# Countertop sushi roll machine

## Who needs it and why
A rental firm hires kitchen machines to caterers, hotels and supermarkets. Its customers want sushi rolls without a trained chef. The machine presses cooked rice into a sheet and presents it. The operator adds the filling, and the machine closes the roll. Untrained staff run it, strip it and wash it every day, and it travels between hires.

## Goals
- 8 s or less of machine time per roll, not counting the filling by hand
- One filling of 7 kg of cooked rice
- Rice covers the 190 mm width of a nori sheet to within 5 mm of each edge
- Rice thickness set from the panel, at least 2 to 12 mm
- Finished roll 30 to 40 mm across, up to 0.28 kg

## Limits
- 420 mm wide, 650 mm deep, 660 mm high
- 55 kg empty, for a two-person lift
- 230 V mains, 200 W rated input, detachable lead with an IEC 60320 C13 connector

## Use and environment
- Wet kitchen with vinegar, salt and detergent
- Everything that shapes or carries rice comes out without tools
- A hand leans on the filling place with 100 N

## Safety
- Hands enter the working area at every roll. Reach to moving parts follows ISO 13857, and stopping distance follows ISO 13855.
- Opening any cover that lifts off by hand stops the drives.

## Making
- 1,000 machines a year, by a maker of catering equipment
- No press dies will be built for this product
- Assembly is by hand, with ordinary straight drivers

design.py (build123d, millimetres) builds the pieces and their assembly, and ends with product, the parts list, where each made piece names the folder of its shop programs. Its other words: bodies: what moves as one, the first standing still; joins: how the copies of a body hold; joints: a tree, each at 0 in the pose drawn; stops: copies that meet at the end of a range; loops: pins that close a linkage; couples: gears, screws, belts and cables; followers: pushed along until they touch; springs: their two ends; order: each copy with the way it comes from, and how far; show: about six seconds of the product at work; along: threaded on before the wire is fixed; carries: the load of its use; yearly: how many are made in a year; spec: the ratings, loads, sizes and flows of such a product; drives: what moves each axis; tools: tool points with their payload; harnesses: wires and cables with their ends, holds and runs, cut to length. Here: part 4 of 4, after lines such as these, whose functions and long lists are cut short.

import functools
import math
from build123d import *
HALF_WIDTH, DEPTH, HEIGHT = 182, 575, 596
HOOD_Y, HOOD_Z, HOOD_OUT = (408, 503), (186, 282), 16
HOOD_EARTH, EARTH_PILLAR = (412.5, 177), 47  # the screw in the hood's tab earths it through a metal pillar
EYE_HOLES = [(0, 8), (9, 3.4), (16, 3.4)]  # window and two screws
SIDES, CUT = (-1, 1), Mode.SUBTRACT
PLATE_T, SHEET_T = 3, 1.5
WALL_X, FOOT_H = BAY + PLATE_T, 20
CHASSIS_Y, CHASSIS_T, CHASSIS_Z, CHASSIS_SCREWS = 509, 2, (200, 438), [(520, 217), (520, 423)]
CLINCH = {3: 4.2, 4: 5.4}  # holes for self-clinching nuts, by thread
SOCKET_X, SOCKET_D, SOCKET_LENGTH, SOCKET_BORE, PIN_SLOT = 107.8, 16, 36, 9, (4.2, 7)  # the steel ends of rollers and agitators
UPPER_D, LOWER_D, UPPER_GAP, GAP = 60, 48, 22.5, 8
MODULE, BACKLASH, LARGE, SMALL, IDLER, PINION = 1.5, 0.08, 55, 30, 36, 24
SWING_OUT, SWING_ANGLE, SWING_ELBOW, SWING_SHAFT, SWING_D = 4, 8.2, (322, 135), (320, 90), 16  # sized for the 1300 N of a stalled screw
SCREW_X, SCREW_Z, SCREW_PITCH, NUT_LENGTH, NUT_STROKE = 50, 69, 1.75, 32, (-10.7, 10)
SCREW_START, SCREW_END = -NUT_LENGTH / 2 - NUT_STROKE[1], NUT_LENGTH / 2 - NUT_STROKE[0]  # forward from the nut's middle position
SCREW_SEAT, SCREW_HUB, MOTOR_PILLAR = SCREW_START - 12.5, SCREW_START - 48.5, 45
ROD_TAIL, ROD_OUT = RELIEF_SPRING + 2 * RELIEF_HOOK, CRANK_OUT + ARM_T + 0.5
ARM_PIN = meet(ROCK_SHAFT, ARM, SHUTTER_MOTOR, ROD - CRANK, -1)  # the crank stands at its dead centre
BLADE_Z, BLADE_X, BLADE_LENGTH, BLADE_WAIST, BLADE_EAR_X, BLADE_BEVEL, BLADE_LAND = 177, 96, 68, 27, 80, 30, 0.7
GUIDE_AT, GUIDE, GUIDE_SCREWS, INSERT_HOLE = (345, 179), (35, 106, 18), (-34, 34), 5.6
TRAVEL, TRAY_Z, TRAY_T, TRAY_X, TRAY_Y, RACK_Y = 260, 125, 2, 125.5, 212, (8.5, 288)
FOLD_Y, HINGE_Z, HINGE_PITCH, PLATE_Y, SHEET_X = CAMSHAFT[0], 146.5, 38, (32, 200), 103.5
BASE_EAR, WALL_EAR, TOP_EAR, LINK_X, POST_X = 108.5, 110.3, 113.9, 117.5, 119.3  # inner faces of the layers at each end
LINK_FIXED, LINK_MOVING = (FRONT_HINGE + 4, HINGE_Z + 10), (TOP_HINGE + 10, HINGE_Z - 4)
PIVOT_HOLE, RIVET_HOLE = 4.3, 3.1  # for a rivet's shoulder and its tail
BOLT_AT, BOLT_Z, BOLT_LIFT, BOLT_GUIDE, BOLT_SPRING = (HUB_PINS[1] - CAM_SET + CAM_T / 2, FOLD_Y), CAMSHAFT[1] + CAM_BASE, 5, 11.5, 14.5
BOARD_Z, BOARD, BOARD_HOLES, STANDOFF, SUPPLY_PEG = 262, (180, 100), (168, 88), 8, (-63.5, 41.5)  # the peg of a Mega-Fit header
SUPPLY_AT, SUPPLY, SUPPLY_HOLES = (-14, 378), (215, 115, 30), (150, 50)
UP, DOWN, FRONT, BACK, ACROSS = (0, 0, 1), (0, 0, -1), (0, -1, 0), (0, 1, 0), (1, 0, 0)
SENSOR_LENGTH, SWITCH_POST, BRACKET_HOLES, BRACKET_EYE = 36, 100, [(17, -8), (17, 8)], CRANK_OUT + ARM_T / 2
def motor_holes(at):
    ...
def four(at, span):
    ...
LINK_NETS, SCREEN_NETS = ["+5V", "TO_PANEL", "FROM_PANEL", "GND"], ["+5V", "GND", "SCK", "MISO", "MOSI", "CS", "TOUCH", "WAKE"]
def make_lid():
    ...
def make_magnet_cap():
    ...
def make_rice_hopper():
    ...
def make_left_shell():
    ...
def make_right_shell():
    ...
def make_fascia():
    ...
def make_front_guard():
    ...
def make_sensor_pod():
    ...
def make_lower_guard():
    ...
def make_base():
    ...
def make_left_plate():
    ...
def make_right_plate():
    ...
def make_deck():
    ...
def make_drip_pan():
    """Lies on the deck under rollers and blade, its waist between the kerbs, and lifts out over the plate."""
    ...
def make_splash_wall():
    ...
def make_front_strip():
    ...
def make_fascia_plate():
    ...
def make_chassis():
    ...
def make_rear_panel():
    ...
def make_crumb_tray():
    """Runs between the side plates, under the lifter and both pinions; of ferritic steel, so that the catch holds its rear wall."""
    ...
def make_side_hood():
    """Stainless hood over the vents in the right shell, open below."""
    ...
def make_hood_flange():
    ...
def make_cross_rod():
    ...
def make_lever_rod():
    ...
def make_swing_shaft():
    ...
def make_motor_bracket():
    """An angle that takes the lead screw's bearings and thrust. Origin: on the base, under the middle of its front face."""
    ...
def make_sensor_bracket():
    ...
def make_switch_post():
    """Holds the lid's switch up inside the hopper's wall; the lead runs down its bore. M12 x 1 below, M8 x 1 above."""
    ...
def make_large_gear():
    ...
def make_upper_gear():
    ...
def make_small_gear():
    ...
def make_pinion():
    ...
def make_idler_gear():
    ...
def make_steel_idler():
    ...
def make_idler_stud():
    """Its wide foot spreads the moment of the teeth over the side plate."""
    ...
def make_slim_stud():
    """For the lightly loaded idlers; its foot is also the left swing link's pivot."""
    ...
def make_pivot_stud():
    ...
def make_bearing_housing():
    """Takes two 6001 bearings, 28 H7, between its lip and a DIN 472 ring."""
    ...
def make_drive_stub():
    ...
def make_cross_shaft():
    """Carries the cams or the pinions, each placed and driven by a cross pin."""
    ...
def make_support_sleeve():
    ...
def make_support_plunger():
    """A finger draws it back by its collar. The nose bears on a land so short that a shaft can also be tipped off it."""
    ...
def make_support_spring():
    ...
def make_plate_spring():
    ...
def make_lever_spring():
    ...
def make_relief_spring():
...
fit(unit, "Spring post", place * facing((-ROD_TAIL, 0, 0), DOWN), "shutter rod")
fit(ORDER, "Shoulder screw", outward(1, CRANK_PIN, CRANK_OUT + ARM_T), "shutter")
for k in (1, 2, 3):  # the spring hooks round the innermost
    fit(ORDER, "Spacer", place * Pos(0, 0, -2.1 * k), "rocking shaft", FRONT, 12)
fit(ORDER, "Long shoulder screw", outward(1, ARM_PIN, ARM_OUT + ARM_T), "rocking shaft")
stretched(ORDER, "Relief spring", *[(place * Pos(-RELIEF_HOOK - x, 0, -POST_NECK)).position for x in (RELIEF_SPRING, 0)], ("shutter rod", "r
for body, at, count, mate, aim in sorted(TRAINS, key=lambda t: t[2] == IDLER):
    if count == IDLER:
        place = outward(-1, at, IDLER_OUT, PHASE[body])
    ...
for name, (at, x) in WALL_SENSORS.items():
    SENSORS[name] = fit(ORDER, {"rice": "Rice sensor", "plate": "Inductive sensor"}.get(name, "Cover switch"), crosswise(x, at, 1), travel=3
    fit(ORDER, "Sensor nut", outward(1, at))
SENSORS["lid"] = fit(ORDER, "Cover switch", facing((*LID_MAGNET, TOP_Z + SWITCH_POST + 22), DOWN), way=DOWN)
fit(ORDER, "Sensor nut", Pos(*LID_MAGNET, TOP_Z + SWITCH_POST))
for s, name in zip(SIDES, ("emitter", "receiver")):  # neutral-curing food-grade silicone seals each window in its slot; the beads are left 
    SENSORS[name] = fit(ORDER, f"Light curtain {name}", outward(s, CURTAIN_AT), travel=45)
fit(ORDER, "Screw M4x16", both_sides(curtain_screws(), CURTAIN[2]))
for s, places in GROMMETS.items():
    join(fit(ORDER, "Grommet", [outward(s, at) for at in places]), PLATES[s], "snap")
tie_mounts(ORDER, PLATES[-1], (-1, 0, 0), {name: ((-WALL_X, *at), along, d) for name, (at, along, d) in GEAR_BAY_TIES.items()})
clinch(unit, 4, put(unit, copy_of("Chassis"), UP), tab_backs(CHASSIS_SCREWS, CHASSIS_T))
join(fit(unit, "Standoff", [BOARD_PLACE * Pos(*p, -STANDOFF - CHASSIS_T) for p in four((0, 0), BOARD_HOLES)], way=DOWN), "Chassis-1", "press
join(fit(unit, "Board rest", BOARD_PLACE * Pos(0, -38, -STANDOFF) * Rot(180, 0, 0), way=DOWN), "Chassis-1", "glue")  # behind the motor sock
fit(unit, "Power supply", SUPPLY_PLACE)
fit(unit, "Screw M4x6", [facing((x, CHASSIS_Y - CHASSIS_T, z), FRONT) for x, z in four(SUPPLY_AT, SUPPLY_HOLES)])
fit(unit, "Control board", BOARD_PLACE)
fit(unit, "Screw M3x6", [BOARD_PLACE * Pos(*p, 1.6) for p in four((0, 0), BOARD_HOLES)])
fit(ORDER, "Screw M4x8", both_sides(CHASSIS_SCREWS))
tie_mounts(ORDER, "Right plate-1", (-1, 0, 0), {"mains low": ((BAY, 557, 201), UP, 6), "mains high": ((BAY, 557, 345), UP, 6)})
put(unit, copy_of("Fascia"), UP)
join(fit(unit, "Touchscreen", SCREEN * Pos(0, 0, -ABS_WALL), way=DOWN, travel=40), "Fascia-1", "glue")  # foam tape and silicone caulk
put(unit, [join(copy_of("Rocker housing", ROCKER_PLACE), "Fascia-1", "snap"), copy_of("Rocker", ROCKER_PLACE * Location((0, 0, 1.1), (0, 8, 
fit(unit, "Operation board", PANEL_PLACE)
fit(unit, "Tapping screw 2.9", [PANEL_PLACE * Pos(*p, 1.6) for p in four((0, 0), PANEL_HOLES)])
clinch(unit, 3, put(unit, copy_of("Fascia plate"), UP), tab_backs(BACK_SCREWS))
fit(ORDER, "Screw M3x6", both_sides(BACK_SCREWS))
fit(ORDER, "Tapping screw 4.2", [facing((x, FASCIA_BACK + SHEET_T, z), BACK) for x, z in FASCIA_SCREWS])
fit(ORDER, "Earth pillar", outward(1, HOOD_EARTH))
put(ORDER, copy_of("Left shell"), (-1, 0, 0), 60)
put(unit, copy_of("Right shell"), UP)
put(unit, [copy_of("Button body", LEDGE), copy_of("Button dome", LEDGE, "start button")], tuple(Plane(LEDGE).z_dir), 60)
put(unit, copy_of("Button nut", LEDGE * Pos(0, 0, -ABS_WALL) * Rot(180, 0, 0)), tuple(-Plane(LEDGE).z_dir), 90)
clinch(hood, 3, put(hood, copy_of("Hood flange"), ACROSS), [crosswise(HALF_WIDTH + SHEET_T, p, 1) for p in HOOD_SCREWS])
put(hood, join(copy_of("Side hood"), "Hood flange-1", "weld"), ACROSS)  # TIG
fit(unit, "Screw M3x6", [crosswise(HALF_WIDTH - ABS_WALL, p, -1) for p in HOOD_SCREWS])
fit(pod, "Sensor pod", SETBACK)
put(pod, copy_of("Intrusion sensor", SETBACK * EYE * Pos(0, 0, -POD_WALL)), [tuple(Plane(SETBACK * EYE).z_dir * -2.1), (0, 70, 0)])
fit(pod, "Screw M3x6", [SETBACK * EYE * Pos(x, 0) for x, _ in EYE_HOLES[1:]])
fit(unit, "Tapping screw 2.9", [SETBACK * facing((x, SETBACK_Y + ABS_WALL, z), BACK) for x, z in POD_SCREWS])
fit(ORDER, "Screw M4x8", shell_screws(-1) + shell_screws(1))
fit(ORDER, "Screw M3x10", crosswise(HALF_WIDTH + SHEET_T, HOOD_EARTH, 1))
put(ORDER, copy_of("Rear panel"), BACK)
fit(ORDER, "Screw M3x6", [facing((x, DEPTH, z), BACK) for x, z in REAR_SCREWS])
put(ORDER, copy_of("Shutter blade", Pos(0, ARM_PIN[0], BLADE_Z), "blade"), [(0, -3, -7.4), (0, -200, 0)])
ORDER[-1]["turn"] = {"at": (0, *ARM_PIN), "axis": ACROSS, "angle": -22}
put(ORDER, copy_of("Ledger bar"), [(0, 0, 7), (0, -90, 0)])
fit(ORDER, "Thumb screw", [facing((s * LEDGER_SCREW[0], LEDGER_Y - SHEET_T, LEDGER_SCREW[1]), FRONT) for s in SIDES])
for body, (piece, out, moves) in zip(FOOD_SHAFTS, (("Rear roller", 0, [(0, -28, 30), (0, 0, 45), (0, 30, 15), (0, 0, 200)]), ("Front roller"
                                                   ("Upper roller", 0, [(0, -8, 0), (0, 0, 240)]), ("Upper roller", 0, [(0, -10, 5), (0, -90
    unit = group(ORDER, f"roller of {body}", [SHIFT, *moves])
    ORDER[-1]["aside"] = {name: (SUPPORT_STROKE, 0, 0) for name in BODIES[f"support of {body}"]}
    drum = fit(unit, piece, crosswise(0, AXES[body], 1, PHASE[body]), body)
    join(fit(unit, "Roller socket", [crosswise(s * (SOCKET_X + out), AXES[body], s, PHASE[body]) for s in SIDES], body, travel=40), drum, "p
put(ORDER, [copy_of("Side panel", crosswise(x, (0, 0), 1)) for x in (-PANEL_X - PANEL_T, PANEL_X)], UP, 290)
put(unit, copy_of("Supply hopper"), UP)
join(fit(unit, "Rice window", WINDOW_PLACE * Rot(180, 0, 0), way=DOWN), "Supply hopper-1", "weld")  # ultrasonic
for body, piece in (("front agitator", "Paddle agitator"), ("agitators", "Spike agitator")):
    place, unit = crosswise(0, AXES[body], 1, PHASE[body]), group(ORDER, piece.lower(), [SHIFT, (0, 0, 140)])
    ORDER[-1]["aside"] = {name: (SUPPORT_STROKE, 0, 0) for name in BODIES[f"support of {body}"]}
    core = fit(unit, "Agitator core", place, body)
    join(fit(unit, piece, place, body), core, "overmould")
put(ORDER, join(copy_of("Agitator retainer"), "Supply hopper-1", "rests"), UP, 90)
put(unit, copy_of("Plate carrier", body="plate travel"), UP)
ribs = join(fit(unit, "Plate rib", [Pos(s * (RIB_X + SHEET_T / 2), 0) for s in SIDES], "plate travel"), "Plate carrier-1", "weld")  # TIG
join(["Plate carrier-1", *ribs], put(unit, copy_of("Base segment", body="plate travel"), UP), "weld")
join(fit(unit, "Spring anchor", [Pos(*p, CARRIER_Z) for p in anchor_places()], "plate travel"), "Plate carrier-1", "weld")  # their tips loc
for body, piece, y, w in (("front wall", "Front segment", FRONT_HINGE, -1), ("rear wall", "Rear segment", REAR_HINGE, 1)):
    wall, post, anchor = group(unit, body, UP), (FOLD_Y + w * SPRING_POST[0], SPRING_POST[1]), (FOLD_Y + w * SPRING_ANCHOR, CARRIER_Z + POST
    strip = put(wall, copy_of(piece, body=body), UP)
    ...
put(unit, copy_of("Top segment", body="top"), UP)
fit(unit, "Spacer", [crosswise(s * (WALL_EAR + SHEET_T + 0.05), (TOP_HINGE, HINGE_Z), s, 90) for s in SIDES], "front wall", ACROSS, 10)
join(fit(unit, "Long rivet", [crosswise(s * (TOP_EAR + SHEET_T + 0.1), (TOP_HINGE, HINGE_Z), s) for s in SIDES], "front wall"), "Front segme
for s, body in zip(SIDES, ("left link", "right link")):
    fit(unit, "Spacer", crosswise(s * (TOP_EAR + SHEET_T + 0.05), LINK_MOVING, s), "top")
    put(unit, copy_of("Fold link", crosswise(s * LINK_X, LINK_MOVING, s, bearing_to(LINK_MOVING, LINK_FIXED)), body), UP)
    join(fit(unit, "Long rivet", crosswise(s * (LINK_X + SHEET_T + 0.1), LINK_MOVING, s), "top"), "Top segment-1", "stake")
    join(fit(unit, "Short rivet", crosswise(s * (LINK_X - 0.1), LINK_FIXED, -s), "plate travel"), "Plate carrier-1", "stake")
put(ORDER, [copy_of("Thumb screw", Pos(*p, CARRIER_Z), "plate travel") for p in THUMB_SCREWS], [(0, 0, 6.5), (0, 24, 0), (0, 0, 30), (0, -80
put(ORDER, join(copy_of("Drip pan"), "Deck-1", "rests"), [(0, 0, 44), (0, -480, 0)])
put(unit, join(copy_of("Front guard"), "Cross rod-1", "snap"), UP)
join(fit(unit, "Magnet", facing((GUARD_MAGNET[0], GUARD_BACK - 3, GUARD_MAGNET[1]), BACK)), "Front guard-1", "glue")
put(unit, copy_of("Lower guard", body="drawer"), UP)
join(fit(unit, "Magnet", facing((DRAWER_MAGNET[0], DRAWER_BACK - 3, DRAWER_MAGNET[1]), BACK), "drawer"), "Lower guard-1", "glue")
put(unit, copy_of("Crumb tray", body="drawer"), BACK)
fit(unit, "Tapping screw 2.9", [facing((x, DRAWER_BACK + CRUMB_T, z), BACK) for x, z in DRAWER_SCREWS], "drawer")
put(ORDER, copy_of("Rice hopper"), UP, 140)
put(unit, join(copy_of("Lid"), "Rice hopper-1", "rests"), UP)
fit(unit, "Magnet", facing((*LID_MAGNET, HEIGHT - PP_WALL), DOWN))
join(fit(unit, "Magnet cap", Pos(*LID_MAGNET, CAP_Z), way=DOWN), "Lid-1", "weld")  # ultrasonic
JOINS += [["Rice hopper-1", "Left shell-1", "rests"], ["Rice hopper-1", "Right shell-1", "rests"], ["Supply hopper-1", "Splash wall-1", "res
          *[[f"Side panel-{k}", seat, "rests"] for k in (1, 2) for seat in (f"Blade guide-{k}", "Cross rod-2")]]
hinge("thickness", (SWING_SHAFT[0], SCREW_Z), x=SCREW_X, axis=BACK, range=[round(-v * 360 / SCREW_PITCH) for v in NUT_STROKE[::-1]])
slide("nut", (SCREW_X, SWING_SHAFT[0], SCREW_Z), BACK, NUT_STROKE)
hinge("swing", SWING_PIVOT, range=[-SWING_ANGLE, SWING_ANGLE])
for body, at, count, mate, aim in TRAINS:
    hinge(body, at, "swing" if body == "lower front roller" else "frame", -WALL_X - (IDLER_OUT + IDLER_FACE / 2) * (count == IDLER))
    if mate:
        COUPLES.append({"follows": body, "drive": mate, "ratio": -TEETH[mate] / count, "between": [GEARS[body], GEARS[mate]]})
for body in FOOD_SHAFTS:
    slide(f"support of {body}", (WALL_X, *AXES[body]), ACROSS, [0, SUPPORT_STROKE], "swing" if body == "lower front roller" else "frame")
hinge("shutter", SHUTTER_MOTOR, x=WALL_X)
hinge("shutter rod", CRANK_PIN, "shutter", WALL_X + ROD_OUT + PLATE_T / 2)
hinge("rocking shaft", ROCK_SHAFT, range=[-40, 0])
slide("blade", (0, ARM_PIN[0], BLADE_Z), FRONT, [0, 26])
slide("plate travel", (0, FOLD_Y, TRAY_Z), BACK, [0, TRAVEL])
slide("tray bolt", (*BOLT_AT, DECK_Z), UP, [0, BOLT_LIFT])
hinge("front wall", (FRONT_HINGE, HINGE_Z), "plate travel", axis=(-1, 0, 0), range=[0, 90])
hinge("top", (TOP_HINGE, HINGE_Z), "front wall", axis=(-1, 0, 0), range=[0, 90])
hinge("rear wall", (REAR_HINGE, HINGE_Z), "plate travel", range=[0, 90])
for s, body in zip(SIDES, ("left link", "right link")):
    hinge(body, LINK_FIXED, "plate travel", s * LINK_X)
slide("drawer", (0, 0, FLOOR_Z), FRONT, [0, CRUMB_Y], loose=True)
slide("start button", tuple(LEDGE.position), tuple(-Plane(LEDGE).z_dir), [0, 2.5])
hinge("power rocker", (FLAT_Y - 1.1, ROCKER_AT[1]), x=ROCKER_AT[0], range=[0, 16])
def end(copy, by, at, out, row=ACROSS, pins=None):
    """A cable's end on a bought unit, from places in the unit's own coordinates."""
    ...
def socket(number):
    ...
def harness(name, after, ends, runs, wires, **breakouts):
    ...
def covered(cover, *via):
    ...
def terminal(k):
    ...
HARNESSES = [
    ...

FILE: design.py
    harness("Panel link", "@control panel", {"J12": socket(12), "panel": {"board": "Operation board-1", "ref": "J1"}},
            [covered("twisted", "J12", 285, (95, 540, 286), (120, 530, 279), (138, 529, 279), (150, 520, 305), (152, 495, 400), "link rear", 149, "link front", 155, (145, 240, 425), (135, 227, 422), (120, 228, 421), (95, 234, 408), "panel")],
            [[net, f"J12.{k}", f"panel.{k}", f"AWG26 {colour}", amps] for k, (net, colour, amps) in enumerate(zip(LINK_NETS, ("red", "white", "green", "black"), (0.4, 0.01, 0.01, 0.4)), 1)]),
    harness("Screen lead", "Operation board-1", {"panel": {"board": "Operation board-1", "ref": "J2"}, "screen": end("Touchscreen-1", "lead", (-54, 0, -3.5), (-1, 0, 0), BACK)},
            [["panel", 60, (-84, 226, 394), (-72, 216, 394), "screen"]],
            [[net, f"panel.{k}", f"screen.{k}", "AWG28 " + {1: "red", 2: "black"}.get(k, "grey"), 0.3 if k < 3 else 0.01] for k, net in enumerate(SCREEN_NETS, 1)]),

    harness("Mains loom", "@control panel",
            {"inlet": end("Mains inlet-1", "spade 4.8", (0, 3, -28), DOWN, pins={"L": (-7, 3, -28), "N": (7, 3, -28), "PE": (0, 7, -28)}), "earth": end("Earth screw-1", "ring M4", (0, 0, -7), ACROSS, DOWN),
             "supply": end("Power supply-1", "fork", terminal(1), ACROSS, UP, {"L": terminal(0), "N": terminal(1), "PE": terminal(2)}),
             **{pole: end("Rocker housing-1", "flag", (5, s * 5.5, -23), (0, s, 0), pins={"1": (0, s * 5.5, -23), "2": (10, s * 5.5, -23)}) for pole, s in (("live", 1), ("neutral", -1))}},
            [covered("sleeve", "inlet", 55, (78, 514, 60), "low"), ["earth", 95, (72, 533, 32), (92, 524, 48), "low"], covered("sleeve", "low", 40, "gutter", 105, (90, 532, 155), "mains low", 149, "mains high", 57, (114, 550, 380), "gate"),
             covered("sleeve", "supply", 70, (112, 536, 416), (104, 545, 400), "gate"),
             covered("sleeve", "gate", 90, (136, 540, 392), (150, 522, 396), "mains rear", 110, "mains middle", 105, "mains front", 98, (149, 243, 397), (135, 226, 391), (121, 227, 391), "switch"),
             ["switch", 40, (92, 231, 366), "live"], ["switch", 40, (122, 234, 368), "neutral"]],
            [["L", "inlet.L", "live.1", "0.75 mm2 brown", 1], ["N", "inlet.N", "neutral.1", "0.75 mm2 blue", 1], ["L_ON", "live.2", "supply.L", "0.75 mm2 brown", 1], ["N_ON", "neutral.2", "supply.N", "0.75 mm2 blue", 1],
             ["PE", "inlet.PE", "earth.1", "0.75 mm2 green-yellow"], ["PE", "earth.1", "supply.PE", "0.75 mm2 green-yellow"]],
            low=((84, 524, 82), UP), gate=((122, 540, 392), ACROSS), switch=((108, 231, 381), DOWN)),
    harness("DC lead", "@electrical chassis", {"J1": socket(1), "supply": end("Power supply-1", "fork", terminal(5.5), ACROSS, UP, {"1": terminal(6), "2": terminal(5)})},
            [["supply", 130, (112, 532, 366), (100, 552, 330), (72, 562, 304), "J1"]], [["+24V", "supply.1", "J1.1", "AWG14 red", 11], ["GND", "supply.2", "J1.2", "AWG14 black", 11]]),
]


def copies(piece, shape):
    return [place * shape for place in PLACES[piece]]


if __name__ == "__main__":
    assembly = Compound(children=[
        *copies("Lid", make_lid()),  # Lid
        *copies("Magnet cap", make_magnet_cap()),  # Magnet cap
        *copies("Rice hopper", make_rice_hopper()),  # Rice hopper
        *copies("Left shell", make_left_shell()),  # Left shell
        *copies("Right shell", make_right_shell()),  # Right shell
        *copies("Fascia", make_fascia()),  # Fascia
        *copies("Front guard", make_front_guard()),  # Front guard
        *copies("Sensor pod", make_sensor_pod()),  # Sensor pod
        *copies("Lower guard", make_lower_guard()),  # Lower guard
        *copies("Base", make_base()),  # Base
        *copies("Left plate", make_left_plate()),  # Left plate
        *copies("Right plate", make_right_plate()),  # Right plate
        *copies("Deck", make_deck()),  # Deck
        *copies("Splash wall", make_splash_wall()),  # Splash wall
        *copies("Front strip", make_front_strip()),  # Front strip
        *copies("Fascia plate", make_fascia_plate()),  # Fascia plate
        *copies("Chassis", make_chassis()),  # Chassis
        *copies("Rear panel", make_rear_panel()),  # Rear panel
        *copies("Crumb tray", make_crumb_tray()),  # Crumb tray
        *copies("Side hood", make_side_hood()),  # Side hood
        *copies("Hood flange", make_hood_flange()),  # Hood flange
        *copies("Cross rod", make_cross_rod()),  # Cross rod
        *copies("Lever rod", make_lever_rod()),  # Lever rod
        *copies("Swing shaft", make_swing_shaft()),  # Swing shaft
        *copies("Motor bracket", make_motor_bracket()),  # Motor bracket
        *copies("Sensor bracket", make_sensor_bracket()),  # Sensor bracket
        *copies("Switch post", make_switch_post()),  # Switch post
        *copies("Large gear", make_large_gear()),  # Large gear
        *copies("Upper gear", make_upper_gear()),  # Upper gear
        *copies("Small gear", make_small_gear()),  # Small gear
        *copies("Pinion", make_pinion()),  # Pinion
        *copies("Idler gear", make_idler_gear()),  # Idler gear
        *copies("Steel idler", make_steel_idler()),  # Steel idler
        *copies("Idler stud", make_idler_stud()),  # Idler stud
        *copies("Slim stud", make_slim_stud()),  # Slim stud
        *copies("Pivot stud", make_pivot_stud()),  # Pivot stud
        *copies("Bearing housing", make_bearing_housing()),  # Bearing housing
        *copies("Drive stub", make_drive_stub()),  # Drive stub
        *copies("Cross shaft", make_cross_shaft()),  # Cross shaft
        *copies("Support sleeve", make_support_sleeve()),  # Support sleeve
        *copies("Support plunger", make_support_plunger()),  # Support plunger
        *copies("Support spring", make_support_spring()),  # Support spring
        *copies("Plate spring", make_plate_spring()),  # Plate spring
        *copies("Lever spring", make_lever_spring()),  # Lever spring
        *copies("Upper roller", make_upper_roller()),  # Upper roller
        *copies("Rear roller", make_rear_roller()),  # Rear roller
        *copies("Front roller", make_front_roller()),  # Front roller
        *copies("Agitator core", make_agitator_core()),  # Agitator core
        *copies("Paddle agitator", make_paddle_agitator()),  # Paddle agitator
        *copies("Spike agitator", make_spike_agitator()),  # Spike agitator
        *copies("Supply hopper", make_supply_hopper()),  # Supply hopper
        *copies("Agitator retainer", make_agitator_retainer()),  # Agitator retainer
        *copies("Side panel", make_side_panel()),  # Side panel
        *copies("Swing link", make_swing_link()),  # Swing link
        *copies("Lead screw", make_lead_screw()),  # Lead screw
        *copies("Fork nut", make_fork_nut()),  # Fork nut
        *copies("Rock shaft", make_rock_shaft()),  # Rock shaft
        *copies("Shutter arm", make_shutter_arm()),  # Shutter arm
        *copies("Crank", make_crank()),  # Crank
        *copies("Shutter rod", make_shutter_rod()),  # Shutter rod
        *copies("Shutter blade", make_shutter_blade()),  # Shutter blade
        *copies("Ledger bar", make_ledger_bar()),  # Ledger bar
        *copies("Blade guide", make_blade_guide()),  # Blade guide
        *copies("Rail", make_rail()),  # Rail
        *copies("Rack", make_rack()),  # Rack
        *copies("Slide tray", make_slide_tray()),  # Slide tray
        *copies("Plate carrier", make_plate_carrier()),  # Plate carrier
        *copies("Plate rib", make_plate_rib()),  # Plate rib
        *copies("Base segment", make_base_segment()),  # Base segment
        *copies("Front segment", make_front_segment()),  # Front segment
        *copies("Rear segment", make_rear_segment()),  # Rear segment
        *copies("Top segment", make_top_segment()),  # Top segment
        *copies("Fold link", make_fold_link()),  # Fold link
        *copies("Cam", make_cam()),  # Cam
        *copies("Lift lever", make_lift_lever()),  # Lift lever
        *copies("Lever hub", make_lever_hub()),  # Lever hub
        *copies("Push axle", make_push_axle()),  # Push axle
        *copies("Push roller", make_push_roller()),  # Push roller
        *copies("Drip pan", make_drip_pan()),  # Drip pan
        *copies("Roller socket", make_roller_socket()),  # Roller socket
        *copies("Rice window", make_rice_window()),  # Rice window
        *copies("Relief spring", make_relief_spring()),  # Relief spring
        *copies("Wall stiffener", make_wall_stiffener()),  # Wall stiffener
        *copies("Bolt cam", make_bolt_cam()),  # Bolt cam
        *copies("Tray bolt", make_tray_bolt()),  # Tray bolt
        *copies("Bolt guide", make_bolt_guide()),  # Bolt guide
        *copies("Bolt spring", make_bolt_spring()),  # Bolt spring
        *copies("Control board", make_control_board()),  # Control board
        *copies("Operation board", make_operation_board()),  # Operation board
        *copies("Screw M3x6", make_button_screw(3, 6)),  # Screw M3x6
        *copies("Screw M3x8", make_button_screw(3, 8)),  # Screw M3x8
        *copies("Screw M3x10", make_button_screw(3, 10)),  # Screw M3x10
        *copies("Screw M4x6", make_button_screw(4, 6)),  # Screw M4x6
        *copies("Screw M4x8", make_button_screw(4, 8)),  # Screw M4x8
        *copies("Screw M4x10", make_button_screw(4, 10)),  # Screw M4x10
        *copies("Screw M4x12", make_button_screw(4, 12)),  # Screw M4x12
        *copies("Screw M4x16", make_button_screw(4, 16)),  # Screw M4x16
        *copies("Screw M5x10", make_button_screw(5, 10)),  # Screw M5x10
        *copies("Screw M5x14", make_button_screw(5, 14)),  # Screw M5x14
        *copies("Screw M6x12", make_button_screw(6, 12)),  # Screw M6x12
        *copies("Tapping screw 2.9", make_tapping_screw(2.9, 9.5)),  # Tapping screw 2.9
        *copies("Tapping screw 4.2", make_tapping_screw(4.2, 16)),  # Tapping screw 4.2
        *copies("Set screw M4x5", make_set_screw()),  # Set screw M4x5
        *copies("Key", make_key()),  # Key
        *copies("E-clip 5", make_e_clip(5, 11, 0.7)),  # E-clip 5
        *copies("E-clip 8", make_e_clip(8, 16, 1)),  # E-clip 8
        *copies("E-clip 9", make_e_clip(9, 18.5, 1.1)),  # E-clip 9
        *copies("Clinch nut M3", make_clinch_nut(3, 6.3, 1.5)),  # Clinch nut M3
        *copies("Clinch nut M4", make_clinch_nut(4, 7.9, 2)),  # Clinch nut M4
        *copies("Short rivet", make_rivet(1.9)),  # Short rivet
        *copies("Long rivet", make_rivet(3.7)),  # Long rivet
        *copies("Gearmotor 30 W 100", make_motor_case(30)),  # Gearmotor 30 W 100
        *copies("Gearmotor 30 W 100 shaft", make_motor_shaft()),  # Gearmotor 30 W 100 shaft
        *copies("Gearmotor 30 W 50", make_motor_case(30)),  # Gearmotor 30 W 50
        *copies("Gearmotor 30 W 50 shaft", make_motor_shaft()),  # Gearmotor 30 W 50 shaft
        *copies("Gearmotor 15 W 50", make_motor_case(15)),  # Gearmotor 15 W 50
        *copies("Gearmotor 15 W 50 shaft", make_motor_shaft()),  # Gearmotor 15 W 50 shaft
        *copies("Gearmotor 15 W 20", make_motor_case(15)),  # Gearmotor 15 W 20
        *copies("Gearmotor 15 W 20 shaft", make_motor_shaft()),  # Gearmotor 15 W 20 shaft
        *copies("Earth nut", make_nut(4, 7, 3.2)),  # Earth nut
        *copies("Lock nut M5", make_lock_nut()),  # Lock nut M5
        *copies("Nut M8", make_nut(8, 13, 6.8)),  # Nut M8
        *copies("Post nut", make_nut(12, 18, 6)),  # Post nut
        *copies("Sensor nut", make_nut(8, 13, 4)),  # Sensor nut
        *copies("Magnet", sleeve([(8, 0, 3)], edge=0.2)),  # Magnet
        *copies("Buffer", sleeve([(10, -6, 0)], edge=(0.5, 0))),  # Buffer
        *copies("Bearing inner ring", sleeve([(17.1, 0, 8)], 12)),  # Bearing inner ring
        *copies("Bearing outer ring", sleeve([(28, 0, 8)], 17.2, 0.3)),  # Bearing outer ring
        *copies("Circlip", make_circlip()),  # Circlip
        *copies("Drive pin", sleeve([(4, 0, SOCKET_D)], edge=0.4)),  # Drive pin
        *copies("Hub pin", sleeve([(4, 0, 22)], edge=0.4)),  # Hub pin
        *copies("Dowel", sleeve([(5, 0, 8)], edge=0.4)),  # Dowel
        *copies("Magnetic catch", make_magnetic_catch()),  # Magnetic catch
        *copies("Hub ring", make_shaft_ring(17, 22, 1.2)),  # Hub ring
        *copies("Shaft ring", make_shaft_ring(11.5, 15.5, 1)),  # Shaft ring
        *copies("Grommet", sleeve([(23, -5.5, -PLATE_T), (20, -PLATE_T, 0), (24, 0, 2.5)], 15, 1)),  # Grommet
        *copies("Earth screw", make_button_screw(4, 16)),  # Earth screw
        *copies("Earth lock washer", sleeve([(8, 0, 0.8)], 4.3)),  # Earth lock washer
        *copies("Board rest", sleeve([(5, -STANDOFF, -1.5), (14, -1.5, 0)], edge=(0.3, 0))),  # Board rest
        *copies("Spacer", sleeve([(7, 0, 2)], PIVOT_HOLE)),  # Spacer
        *copies("V-ring", make_v_ring()),  # V-ring
        *copies("Bush 12", sleeve([(14, -6, 0), (20, 0, 1)], 12.04)),  # Bush 12
        *copies("Bush 10", sleeve([(12, -6, 0), (18, 0, 1)], 10.02)),  # Bush 10
        *copies("Bush 6", sleeve([(8, 0, 6)], 6.02)),  # Bush 6
        *copies("Idler bush", sleeve([(12, 0, 12)], 10.02)),  # Idler bush
        *copies("Shoulder screw", make_shoulder_screw(4, 4)),  # Shoulder screw
        *copies("Long shoulder screw", make_shoulder_screw(4, 10)),  # Long shoulder screw
        *copies("Guide screw", make_shoulder_screw(8, 70)),  # Guide screw
        *copies("Thumb screw", make_thumb_screw()),  # Thumb screw
        *copies("Spring anchor", make_spring_post()),  # Spring anchor
        *copies("Spring post", make_spring_post()),  # Spring post
        *copies("Standoff", sleeve([(CLINCH[3], 0, STANDOFF + CHASSIS_T)], 3)),  # Standoff
        *copies("Earth pillar", make_pillar(3, 5.5, EARTH_PILLAR, 8)),  # Earth pillar
        *copies("Pillar", make_pillar(4, 7, MOTOR_PILLAR, 10)),  # Pillar
        *copies("Insert", sleeve([(INSERT_HOLE, -8, 0)], 4)),  # Insert
        *copies("Foot stud", sleeve([(28, -2, 0), (8, 0, 20)], edge=(0, 0.8))),  # Foot stud
        *copies("Foot", make_foot()),  # Foot
        *copies("Follower stud", sleeve([(6, -6, 0), (11, 0, 0.6), (8, 0.6, 11.6), (11, 11.6, 12.6)], edge=0.3)),  # Follower stud
        *copies("Follower ring", sleeve([(16, 0.65, 11.55)], 8.04, 0.3)),  # Follower ring
        *copies("Power supply", make_power_supply()),  # Power supply
        *copies("Mains inlet", make_mains_inlet()),  # Mains inlet
        *copies("Rocker housing", make_rocker_housing()),  # Rocker housing
        *copies("Rocker", make_rocker()),  # Rocker
        *copies("Button body", make_button_body()),  # Button body
        *copies("Button dome", make_button_dome()),  # Button dome
        *copies("Button nut", sleeve([(28, 0, 5)], 21.8, 0.5)),  # Button nut
        *copies("Touchscreen", make_touchscreen()),  # Touchscreen
        *copies("Inductive sensor", sleeve([(8, 0, SENSOR_LENGTH)], edge=0.5)),  # Inductive sensor
        *copies("Rice sensor", sleeve([(8, 0, SENSOR_LENGTH)], edge=0.5)),  # Rice sensor
        *copies("Cover switch", sleeve([(8, 0, SENSOR_LENGTH)], edge=0.5)),  # Cover switch
        *copies("Intrusion sensor", make_intrusion_sensor()),  # Intrusion sensor
        *copies("Light curtain emitter", make_curtain_unit()),  # Light curtain emitter
        *copies("Light curtain receiver", make_curtain_unit()),  # Light curtain receiver
        *copies("Tie mount", make_tie_mount()),  # Tie mount
    ])


def thread(d, pitch, z0, z1, male=True, at=(0, 0)):
    return {"male": male, "d": d, "pitch": pitch, "from": [*at, z0], "to": [*at, z1]}


def bought(name, material, finish, grams, **more):
    return {"bought": name, "material": material, "finish": finish, "grams": grams, **more}


def motor_entry(watts, ratio, shaft=False):
    name = f"brushless DC gear motor 60 mm with driver and Hall encoder, 24 V {watts} W, {ratio}:1, {3000 // ratio} rpm"
    if shaft:
        return bought(name, "steel", "steel", 40)
    return bought(name, "aluminium", "dark grey paint", {30: 1300, 15: 1050}[watts], threads=[thread(4, 0.7, 0, -9, False, p) for p in motor_holes((0, 0))])

STAINLESS = {"material": "stainless steel 304", "finish": "stainless steel"}
RATINGS = {"agitators": (6, 8, 180), "upper rollers": (6, 8, 180), "lower rollers": (3.8, 5.5, 360), "thickness": (2, 3, 360), "shutter": (0.85, 1.3, 900),
           "plate travel": (42, 65, 280), "roll-up": (5.5, 7.5, 180)}  # rated, peak (N m; N for the plate), speed
SHEET, PRESSING = 130, 1.3  # the sheet for the 35 mm plate reaches the top of its rear wall; the upper rollers feed so many times its volume. Other rolls take other plates

product = {
    "name": "Maki roll robot",
    "yearly": 1000,
    "pieces": {
        "Lid": {"folder": "lid", "material": "PP", "finish": "#e4dcc6 plastic"},
        "Magnet cap": {"folder": "magnet_cap", "material": "PP", "finish": "#e4dcc6 plastic"},
        "Rice hopper": {"folder": "rice_hopper", "material": "PP", "finish": "#e4dcc6 plastic"},
        "Left shell": {"folder": "left_shell", "material": "ABS V0", "finish": "#e4dcc6 plastic"},
        "Right shell": {"folder": "right_shell", "material": "ABS V0", "finish": "#e4dcc6 plastic"},
        "Fascia": {"folder": "fascia", "material": "ABS V0", "finish": "#e4dcc6 plastic"},
        "Front guard": {"folder": "front_guard", "material": "ABS", "finish": "#e4dcc6 plastic"},
        "Sensor pod": {"folder": "sensor_pod", "material": "ABS", "finish": "#e4dcc6 plastic"},
        "Lower guard": {"folder": "lower_guard", "material": "ABS", "finish": "#6c7075 plastic"},
        "Base": {"folder": "base", "material": "stainless steel 304", "finish": "stainless steel"},
        "Left plate": {"folder": "left_plate", "material": "stainless steel 304", "finish": "stainless steel"},
        "Right plate": {"folder": "right_plate", "material": "stainless steel 304", "finish": "stainless steel"},
        "Deck": {"folder": "deck", "material": "stainless steel 304", "finish": "stainless steel"},
        "Splash wall": {"folder": "splash_wall", "material": "stainless steel 304", "finish": "stainless steel"},
        "Front strip": {"folder": "front_strip", "material": "stainless steel 304", "finish": "#1b1c1e paint"},
        "Fascia plate": {"folder": "fascia_plate", "material": "stainless steel 304", "finish": "stainless steel"},
        "Chassis": {"folder": "chassis", "material": "galvanised steel DX51D", "finish": "zinc steel"},
        "Rear panel": {"folder": "rear_panel", "material": "stainless steel 304", "finish": "stainless steel"},
        "Crumb tray": {"folder": "crumb_tray", "material": "stainless steel 430", "finish": "stainless steel"},
        "Side hood": {"folder": "side_hood", "material": "stainless steel 304", "finish": "stainless steel"},
        "Hood flange": {"folder": "hood_flange", "material": "stainless steel 304", "finish": "stainless steel"},
        "Cross rod": {"folder": "cross_rod", "material": "stainless steel 303", "finish": "stainless steel"},
        "Lever rod": {"folder": "lever_rod", "material": "stainless steel 303", "finish": "stainless steel"},
        "Swing shaft": {"folder": "swing_shaft", "material": "stainless steel 303", "finish": "stainless steel"},
        "Motor bracket": {"folder": "motor_bracket", "material": "aluminium 6061-T6", "finish": "aluminium"},
        "Sensor bracket": {"folder": "sensor_bracket", "material": "stainless steel 304", "finish": "stainless steel"},
        "Switch post": {"folder": "switch_post", "material": "stainless steel 303", "finish": "stainless steel", "threads": [thread(12, 1, -10, -3), thread(8, 1, SWITCH_POST, SWITCH_POST - 18, False)]},
        "Large gear": {"folder": "large_gear", "material": "steel C45", "finish": "blackened steel"},
        "Upper gear": {"folder": "upper_gear", "material": "steel C45", "finish": "blackened steel"},
        "Small gear": {"folder": "small_gear", "material": "steel C45", "finish": "blackened steel"},
        "Pinion": {"folder": "pinion", "material": "stainless steel 303", "finish": "stainless steel"},
        "Idler gear": {"folder": "idler_gear", "material": "acetal (POM)", "finish": "#2a55b4 plastic"},
        "Steel idler": {"folder": "steel_idler", "material": "steel C45", "finish": "blackened steel"},
        "Idler stud": {"folder": "idler_stud", "material": "stainless steel 303", "finish": "stainless steel"},
        "Slim stud": {"folder": "slim_stud", "material": "stainless steel 303", "finish": "stainless steel"},
        "Pivot stud": {"folder": "pivot_stud", "material": "stainless steel 303", "finish": "stainless steel"},
        "Bearing housing": {"folder": "bearing_housing", "material": "aluminium 6061-T6", "finish": "aluminium"},
        "Drive stub": {"folder": "drive_stub", "material": "stainless steel 303", "finish": "stainless steel"},
        "Cross shaft": {"folder": "cross_shaft", "material": "stainless steel 303", "finish": "stainless steel"},
        "Support sleeve": {"folder": "support_sleeve", "material": "acetal (POM)", "finish": "#2a55b4 plastic"},
        "Support plunger": {"folder": "support_plunger", "material": "stainless steel 303", "finish": "stainless steel"},
        "Support spring": {"folder": "support_spring", "material": "stainless steel 304", "finish": "stainless steel"},
        "Plate spring": {"folder": "plate_spring", "material": "stainless steel 304", "finish": "stainless steel"},
        "Lever spring": {"folder": "lever_spring", "material": "stainless steel 304", "finish": "stainless steel"},
        "Upper roller": {"folder": "upper_roller", "material": "HDPE", "finish": "white plastic"},  # UHMW polyethylene
        "Rear roller": {"folder": "rear_roller", "material": "HDPE", "finish": "white plastic"},  # UHMW polyethylene
        "Front roller": {"folder": "front_roller", "material": "HDPE", "finish": "#2a55b4 plastic"},  # UHMW polyethylene
        "Agitator core": {"folder": "agitator_core", "material": "stainless steel 304", "finish": "stainless steel"},
        "Paddle agitator": {"folder": "paddle_agitator", "material": "acetal (POM)", "finish": "white plastic"},
        "Spike agitator": {"folder": "spike_agitator", "material": "acetal (POM)", "finish": "white plastic"},
        "Supply hopper": {"folder": "supply_hopper", "material": "PP", "finish": "white plastic"},
        "Agitator retainer": {"folder": "agitator_retainer", "material": "PP", "finish": "white plastic"},
        "Side panel": {"folder": "side_panel", "material": "acetal (POM)", "finish": "black plastic"},
        "Swing link": {"folder": "swing_link", "material": "stainless steel 304", "finish": "stainless steel"},
        "Lead screw": {"folder": "lead_screw", "material": "stainless steel 303", "finish": "stainless steel", "threads": [thread(12, SCREW_PITCH, SCREW_START + 4, SCREW_END + 5)]},
        "Fork nut": {"folder": "fork_nut", "material": "brass C360", "finish": "brass", "threads": [thread(12, SCREW_PITCH, -NUT_LENGTH / 2, NUT_LENGTH / 2, False)]},
        "Rock shaft": {"folder": "rock_shaft", "material": "stainless steel 303", "finish": "stainless steel"},
        "Shutter arm": {"folder": "shutter_arm", "material": "stainless steel 304", "finish": "stainless steel"},
        "Crank": {"folder": "crank", "material": "stainless steel 304", "finish": "stainless steel"},
        "Shutter rod": {"folder": "shutter_rod", "material": "phosphor bronze", "finish": "bronze"},
        "Shutter blade": {"folder": "shutter_blade", "material": "stainless steel 304", "finish": "#232322 paint"},  # black PTFE coat
        "Ledger bar": {"folder": "ledger_bar", "material": "stainless steel 304", "finish": "#232322 paint"},  # black PTFE coat
        "Blade guide": {"folder": "blade_guide", "material": "acetal (POM)", "finish": "black plastic"},
        "Rail": {"folder": "rail", "material": "acetal (POM)", "finish": "black plastic"},
        "Rack": {"folder": "rack", "material": "acetal (POM)", "finish": "black plastic"},
        "Slide tray": {"folder": "slide_tray", "material": "stainless steel 304", "finish": "#232322 paint"},  # black PTFE coat
        "Plate carrier": {"folder": "plate_carrier", "material": "stainless steel 304", "finish": "#232322 paint"},  # black PTFE coat
        "Plate rib": {"folder": "plate_rib", "material": "stainless steel 304", "finish": "#232322 paint"},  # black PTFE coat
        "Base segment": {"folder": "base_segment", "material": "stainless steel 304", "finish": "#232322 paint"},  # black PTFE coat
        "Front segment": {"folder": "front_segment", "material": "stainless steel 304", "finish": "#232322 paint"},  # black PTFE coat
        "Rear segment": {"folder": "rear_segment", "material": "stainless steel 304", "finish": "#232322 paint"},  # black PTFE coat
        "Top segment": {"folder": "top_segment", "material": "stainless steel 304", "finish": "#232322 paint"},  # black PTFE coat
        "Fold link": {"folder": "fold_link", "material": "stainless steel 304", "finish": "stainless steel"},
        "Cam": {"folder": "cam", "material": "stainless steel 420", "finish": "stainless steel"},
        "Lift lever": {"folder": "lift_lever", "material": "stainless steel 304", "finish": "stainless steel"},
        "Lever hub": {"folder": "lever_hub", "material": "stainless steel 303", "finish": "stainless steel"},
        "Push axle": {"folder": "push_axle", "material": "stainless steel 303", "finish": "stainless steel"},
        "Push roller": {"folder": "push_roller", "material": "acetal (POM)", "finish": "white plastic"},
        "Drip pan": {"folder": "drip_pan", "material": "PP", "finish": "black plastic"},
        "Roller socket": {"folder": "roller_socket", "material": "stainless steel 303", "finish": "stainless steel"},
        "Rice window": {"folder": "rice_window", "material": "PP", "finish": "clear"},
        "Relief spring": {"folder": "relief_spring", "material": "stainless steel 304", "finish": "stainless steel"},
        "Wall stiffener": {"folder": "wall_stiffener", "material": "stainless steel 304", "finish": "#232322 paint"},  # black PTFE coat
        "Bolt cam": {"folder": "bolt_cam", "material": "acetal (POM)", "finish": "#2a55b4 plastic"},
        "Tray bolt": {"folder": "tray_bolt", "material": "stainless steel 303", "finish": "stainless steel"},
        "Bolt guide": {"folder": "bolt_guide", "material": "phosphor bronze", "finish": "bronze", "threads": [thread(12, 1, 3, BOLT_GUIDE)]},
        "Bolt spring": {"folder": "bolt_spring", "material": "stainless steel 304", "finish": "stainless steel"},
        "Control board": {"folder": "control_board", "material": "FR4", "finish": "green paint"},
        "Operation board": {"folder": "operation_board", "material": "FR4", "finish": "green paint"},
        "Screw M3x6": {"bought": "ISO7380 M3x6", **STAINLESS},
        "Screw M3x8": {"bought": "ISO7380 M3x8", **STAINLESS},
        "Screw M3x10": {"bought": "ISO7380 M3x10", **STAINLESS},
        "Screw M4x6": {"bought": "ISO7380 M4x6", **STAINLESS},
        "Screw M4x8": {"bought": "ISO7380 M4x8", **STAINLESS},
        "Screw M4x10": {"bought": "ISO7380 M4x10", **STAINLESS},
        "Screw M4x12": {"bought": "ISO7380 M4x12", **STAINLESS},
        "Screw M4x16": {"bought": "ISO7380 M4x16", **STAINLESS},
        "Screw M5x10": {"bought": "ISO7380 M5x10", **STAINLESS},
        "Screw M5x14": {"bought": "ISO7380 M5x14", **STAINLESS},
        "Screw M6x12": {"bought": "ISO7380 M6x12", **STAINLESS},
        "Tapping screw 2.9": {"bought": "TAPPING 2.9x9.5", **STAINLESS},
        "Tapping screw 4.2": {"bought": "TAPPING 4.2x16", **STAINLESS},
        "Set screw M4x5": {"bought": "ISO4026 M4x5", **STAINLESS},
        "Key": bought("parallel key DIN 6885 A 3 x 3 x 18", "steel C45", "steel", 1.2),
        "E-clip 5": {"bought": "DIN6799 5", **STAINLESS},
        "E-clip 8": {"bought": "DIN6799 8", **STAINLESS},
        "E-clip 9": {"bought": "DIN6799 9", **STAINLESS},
        "Clinch nut M3": {"bought": "CLINCH M3", "material": "stainless steel 420", "finish": "stainless steel"},
        "Clinch nut M4": {"bought": "CLINCH M4", "material": "stainless steel 420", "finish": "stainless steel"},
        "Short rivet": bought("shoulder rivet, shoulder 4 x 1.9, tail 3", "stainless steel 304", "stainless steel", 0.7, set=True),
        "Long rivet": bought("shoulder rivet, shoulder 4 x 3.7, tail 3", "stainless steel 304", "stainless steel", 0.9, set=True),
        "Gearmotor 30 W 100": motor_entry(30, 100),
        "Gearmotor 30 W 100 shaft": motor_entry(30, 100, shaft=True),
        "Gearmotor 30 W 50": motor_entry(30, 50),
        "Gearmotor 30 W 50 shaft": motor_entry(30, 50, shaft=True),
        "Gearmotor 15 W 50": motor_entry(15, 50),
        "Gearmotor 15 W 50 shaft": motor_entry(15, 50, shaft=True),
        "Gearmotor 15 W 20": motor_entry(15, 20),
        "Gearmotor 15 W 20 shaft": motor_entry(15, 20, shaft=True),
        "Earth nut": {"bought": "ISO4032 M4", **STAINLESS},
        "Lock nut M5": {"bought": "ISO7040 M5", **STAINLESS},
        "Nut M8": {"bought": "ISO4032 M8"},
        "Post nut": {"bought": "ISO4035 M12x1", **STAINLESS},
        "Sensor nut": {"bought": "ISO4035 M8x1"},
        "Magnet": {"bought": "MAGNET 8x3"},
        "Buffer": {"bought": "FOOT 10x6"},
        "Bearing inner ring": {"bought": "BEARING 6001"},
        "Bearing outer ring": {"bought": "BEARING 6001"},
        "Circlip": bought("internal circlip DIN 472 28 x 1.2", "spring steel", "blackened steel", 1.8, flexible=True),
        "Drive pin": bought("grooved pin ISO 8742 4 x 16", "stainless steel 304", "stainless steel", 1.6),
        "Hub pin": bought("grooved pin ISO 8740 4 x 22", "stainless steel 304", "stainless steel", 2.2),
        "Dowel": bought("grooved pin ISO 8744 5 x 8", "stainless steel 304", "stainless steel", 1.2),
        "Magnetic catch": bought("magnetic catch 46 x 14 x 8, sealed, 20 N", "pa66", "white plastic", 12),
        "Hub ring": bought("external circlip DIN 471 18 x 1.2", "stainless steel 304", "stainless steel", 1.2, flexible=True),
        "Shaft ring": bought("external circlip DIN 471 12 x 1", "spring steel", "blackened steel", 0.5, flexible=True),
        "Grommet": bought("open cable grommet, bore 15, groove 20 x 3", "rubber", "black rubber", 2.5),
        "Earth screw": {"bought": "ISO7380 M4x16", **STAINLESS},
        "Earth lock washer": bought("serrated lock washer DIN 6798 4.3", "stainless steel 304", "stainless steel", 0.15),
        "Board rest": bought("self-adhesive circuit board rest, 8 high", "pa66", "white plastic", 0.4),
        "Spacer": bought("nylon spacer sleeve 4.3 x 7 x 2", "pa66", "white plastic", 0.05),
        "V-ring": bought("V-ring seal VA-14, NBR", "rubber NBR", "black rubber", 0.7),
        "Bush 12": bought("flanged composite bush 12 x 14 x 7, flange 20", "bronze", "bronze", 3),
        "Bush 10": bought("flanged plain bush 10 x 12 x 7, flange 18, plastic", "acetal (POM)", "grey plastic", 0.6),
        "Bush 6": bought("wrapped composite bush 6 x 8 x 6", "bronze", "bronze", 1),
        "Idler bush": bought("wrapped composite bush 10 x 12 x 12", "bronze", "bronze", 3),
        "Shoulder screw": bought("shoulder screw 4 x 4, M3", "stainless steel 304", "stainless steel", 1.6, threads=[thread(3, 0.5, 0, -7)]),
        "Long shoulder screw": bought("shoulder screw 4 x 10, M3", "stainless steel 304", "stainless steel", 2.2, threads=[thread(3, 0.5, 0, -7)]),
        "Guide screw": bought("shoulder screw 8 x 70, M6", "stainless steel 304", "stainless steel", 35, threads=[thread(6, 1, 0, -11)]),
        "Thumb screw": bought("knurled thumb screw DIN 464 M4 x 6", "stainless steel 304", "stainless steel", 8, threads=[thread(4, 0.7, 0, -6)]),
        "Spring anchor": bought("spring anchor pin 3, plain shank", "stainless steel 304", "stainless steel", 1),
        "Spring post": bought("spring anchor post M3", "stainless steel 304", "stainless steel", 1, threads=[thread(3, 0.5, 0, -3)]),
        "Standoff": {"bought": "STANDOFF M3x10"},
        "Earth pillar": bought("hexagon pillar M3 x 47, male and female", "brass", "brass", 10, threads=[thread(3, 0.5, 0, -6), thread(3, 0.5, EARTH_PILLAR, EARTH_PILLAR - 8, False)]),
        "Pillar": bought("hexagon pillar M4 x 45, male and female", "brass", "brass", 15, threads=[thread(4, 0.7, 0, -6), thread(4, 0.7, MOTOR_PILLAR, MOTOR_PILLAR - 10, False)]),
        "Insert": bought("heat-set threaded insert M4 x 8, knurl 6.3 for a 5.6 hole", "stainless steel 303", "stainless steel", 1, threads=[thread(4, 0.7, 0, -8, False)]),
        "Foot stud": bought("rubber foot with stud 30 x 20, M8 x 20, 39 kg", "zinc steel", "zinc steel", 16, threads=[thread(8, 1.25, 0, 20)]),
        "Foot": bought("rubber foot with stud 30 x 20, M8 x 20, 39 kg", "rubber", "black rubber", 13),
        "Follower stud": bought("cam follower 16 x 11, sealed, stainless, short stud M6 x 6", "stainless steel 420", "stainless steel", 7, threads=[thread(6, 1, 0, -6)]),
        "Follower ring": bought("cam follower 16 x 11, sealed, stainless, short stud M6 x 6", "stainless steel 420", "stainless steel", 12),
        "Power supply": bought("enclosed power supply 24 V 350 W, 14.6 A, 215 x 115 x 30", "aluminium", "aluminium", 760, threads=[thread(4, 0.7, 0, 4.5, False, p) for p in four((0, 0), SUPPLY_HOLES)]),
        "Mains inlet": bought("IEC appliance inlet C14, 10 A, with fuse T4A, snap-in, 3 mm panel", "pa6", "black plastic", 17),
        "Rocker housing": bought("two-pole mains rocker switch, bezel 32 x 25, 250 V 16 A, for a 3 mm wall", "pa66", "black plastic", 11.6),
        "Rocker": bought("two-pole mains rocker switch, bezel 32 x 25, 250 V 16 A, for a 3 mm wall", "pa66", "black plastic", 3.9),
        "Button body": bought("dome push button switch 36 mm, 22 mm hole, momentary, IP65, 24 V 1 A", "pa66", "#e4dcc6 plastic", 14, threads=[thread(21.8, 1, 0, -16)]),
        "Button dome": bought("dome push button switch 36 mm, 22 mm hole, momentary, IP65, 24 V 1 A", "pa66", "#f0e8d2 plastic", 6),
        "Button nut": bought("ring nut M22 x 1", "pa66", "black plastic", 1.5, threads=[thread(21.8, 1, 0, 5, False)]),
        "Touchscreen": bought("colour touchscreen display module 4.3 inch, SPI, 5 V 1.5 W", "glass", "#cfe4fb plastic", 60),
        "Inductive sensor": bought("inductive proximity sensor M8 x 1, 2 mm on all metals, NPN, 24 V 10 mA, with lead", "stainless steel 304", "stainless steel", 15, threads=[thread(8, 1, 0, SENSOR_LENGTH)]),
        "Rice sensor": bought("background-suppression photoelectric sensor M8 x 1, 3 mm spot, 30 mm range, NPN, 24 V 15 mA, with lead", "stainless steel 304", "stainless steel", 15, threads=[thread(8, 1, 0, SENSOR_LENGTH)]),
        "Cover switch": bought("magnetic reed switch M8 x 1, two separate normally open contacts, 24 V 0.5 A, with lead", "stainless steel 304", "stainless steel", 12, threads=[thread(8, 1, 0, SENSOR_LENGTH)]),
        "Intrusion sensor": bought("time-of-flight area sensor 26 x 11 x 10, zones over 90 x 90 degrees, PNP 100 mA on while clear, test input, 24 V 20 mA, with lead", "ABS", "black plastic", 10, threads=[thread(3, 0.5, 0, -6, False, (x, 0)) for x, _ in EYE_HOLES[1:]]),
        "Light curtain emitter": bought("safety light curtain emitter 64 x 24 x 13, IEC 61496 type 2, 5 beams at 10 mm, IP67, 24 V 30 mA, with lead", "aluminium", "black paint", 35),
        "Light curtain receiver": bought("safety light curtain receiver 64 x 24 x 13, IEC 61496 type 2, 5 beams at 10 mm, 14 mm resolution, 10 ms, two PNP OSSD outputs, partial muting input, IP67, 24 V 50 mA, with lead", "aluminium", "black paint", 35),
        "Tie mount": bought("self-adhesive cable tie mount 12.5 x 12.5", "pa66", "white plastic", 0.3),
    },
    "bodies": BODIES,
    "joins": JOINS,
    "joints": JOINTS,
    "couples": [*COUPLES,
                {"follows": "pinion shaft", "drive": "plate travel", "ratio": -360 / (math.pi * MODULE * PINION), "between": ["Pinion-1", "Rack-2"]},
                {"follows": "nut", "drive": "thickness", "ratio": -SCREW_PITCH / 360, "between": ["Fork nut-1", "Lead screw-1"]}],

    "loops": [{"between": ["nut", "swing"], "type": "slot", "at": [SCREW_X, *SWING_SHAFT], "axis": ACROSS, "along": UP},
              {"between": ["shutter rod", "rocking shaft"], "at": [WALL_X + ROD_OUT + PLATE_T / 2, *ARM_PIN], "axis": ACROSS},
              {"between": ["blade", "rocking shaft"], "type": "slot", "at": [BLADE_EAR_X + SHEET_T / 2, *ARM_PIN], "axis": ACROSS, "along": UP},
              *[{"between": [body, "top"], "at": [s * (LINK_X + SHEET_T / 2), *LINK_MOVING], "axis": ACROSS} for s, body in zip(SIDES, ("left link", "right link"))]],
    "followers": [{"joint": "front lever", "between": ["Follower ring-1", "Cam-1"], "toward": -1}, {"joint": "rear lever", "between": ["Follower ring-2", "Cam-2"], "toward": -1},
                  {"joint": "front wall", "between": ["Wall stiffener-1", "Push roller-1"], "toward": -1}, {"joint": "rear wall", "between": ["Wall stiffener-2", "Push roller-3"], "toward": -1},
                  {"joint": "tray bolt", "between": ["Tray bolt-1", "Bolt cam-1"], "toward": -1}],
    "stops": [{"joint": "plate travel", "at": 0, "between": ["Rack-1", "Buffer-1"]}, {"joint": "plate travel", "at": TRAVEL, "between": ["Slide tray-1", "Buffer-3"]},
              {"joint": "front wall", "at": 0, "between": ["Front segment-1", "Plate carrier-1"]}, {"joint": "rear wall", "at": 0, "between": ["Rear segment-1", "Plate carrier-1"]}],
    "springs": SPRINGS,
    "harnesses": HARNESSES,
    "drives": [{"joint": joint, "by": MOTORS[joint], "rated": rated, "peak": peak, "speed": speed, "brake": False} for joint, (rated, peak, speed) in RATINGS.items()],
    "tools": [{"on": "Base segment-1", "at": [0, FOLD_Y, HINGE_Z + SHEET_T], "payload_kg": 0.28}],
    "order": ORDER,
    "show": [{"move": {"start button": 2.5}, "seconds": 0.2},
             {"move": {"start button": 0, "plate travel": TRAVEL, "thickness": -45, "agitators": -180}, "seconds": 1.2},
             {"move": {"plate travel": TRAVEL - SHEET, "agitators": -360, "upper rollers": round(360 * PRESSING * SHEET * GAP / UPPER_GAP / (math.pi * UPPER_D)), "lower rollers": round(360 * SHEET / (math.pi * LOWER_D))}, "seconds": 1.1, "steady": True},
             {"move": {"shutter": 360}, "seconds": 0.5},
             {"move": {"plate travel": 0}, "seconds": 0.8},
             {"move": {"start button": 2.5}, "seconds": 0.2},
             {"move": {"start button": 0, "roll-up": 180}, "seconds": 1.2},
             {"move": {"roll-up": 360}, "seconds": 1.2}],
    "carries": [{"on": ["Rice hopper-1"], "newtons": 70}],
    "spec": {"size": [2 * HALF_WIDTH + HOOD_OUT, DEPTH, HEIGHT], "grams": 44000, "volts": 230, "watts": 200,
             "work": [{"drive": "shutter", "by": "motor", "out": "blade", "travel": 25, "newtons": 30, "rated": 1000 * RATINGS["shutter"][0]}],
             "loads": [{"on": "Base segment-1", "newtons": 100, "way": DOWN, "at": [0, FOLD_Y, HINGE_Z + SHEET_T]}]},  # a hand on the plate
}
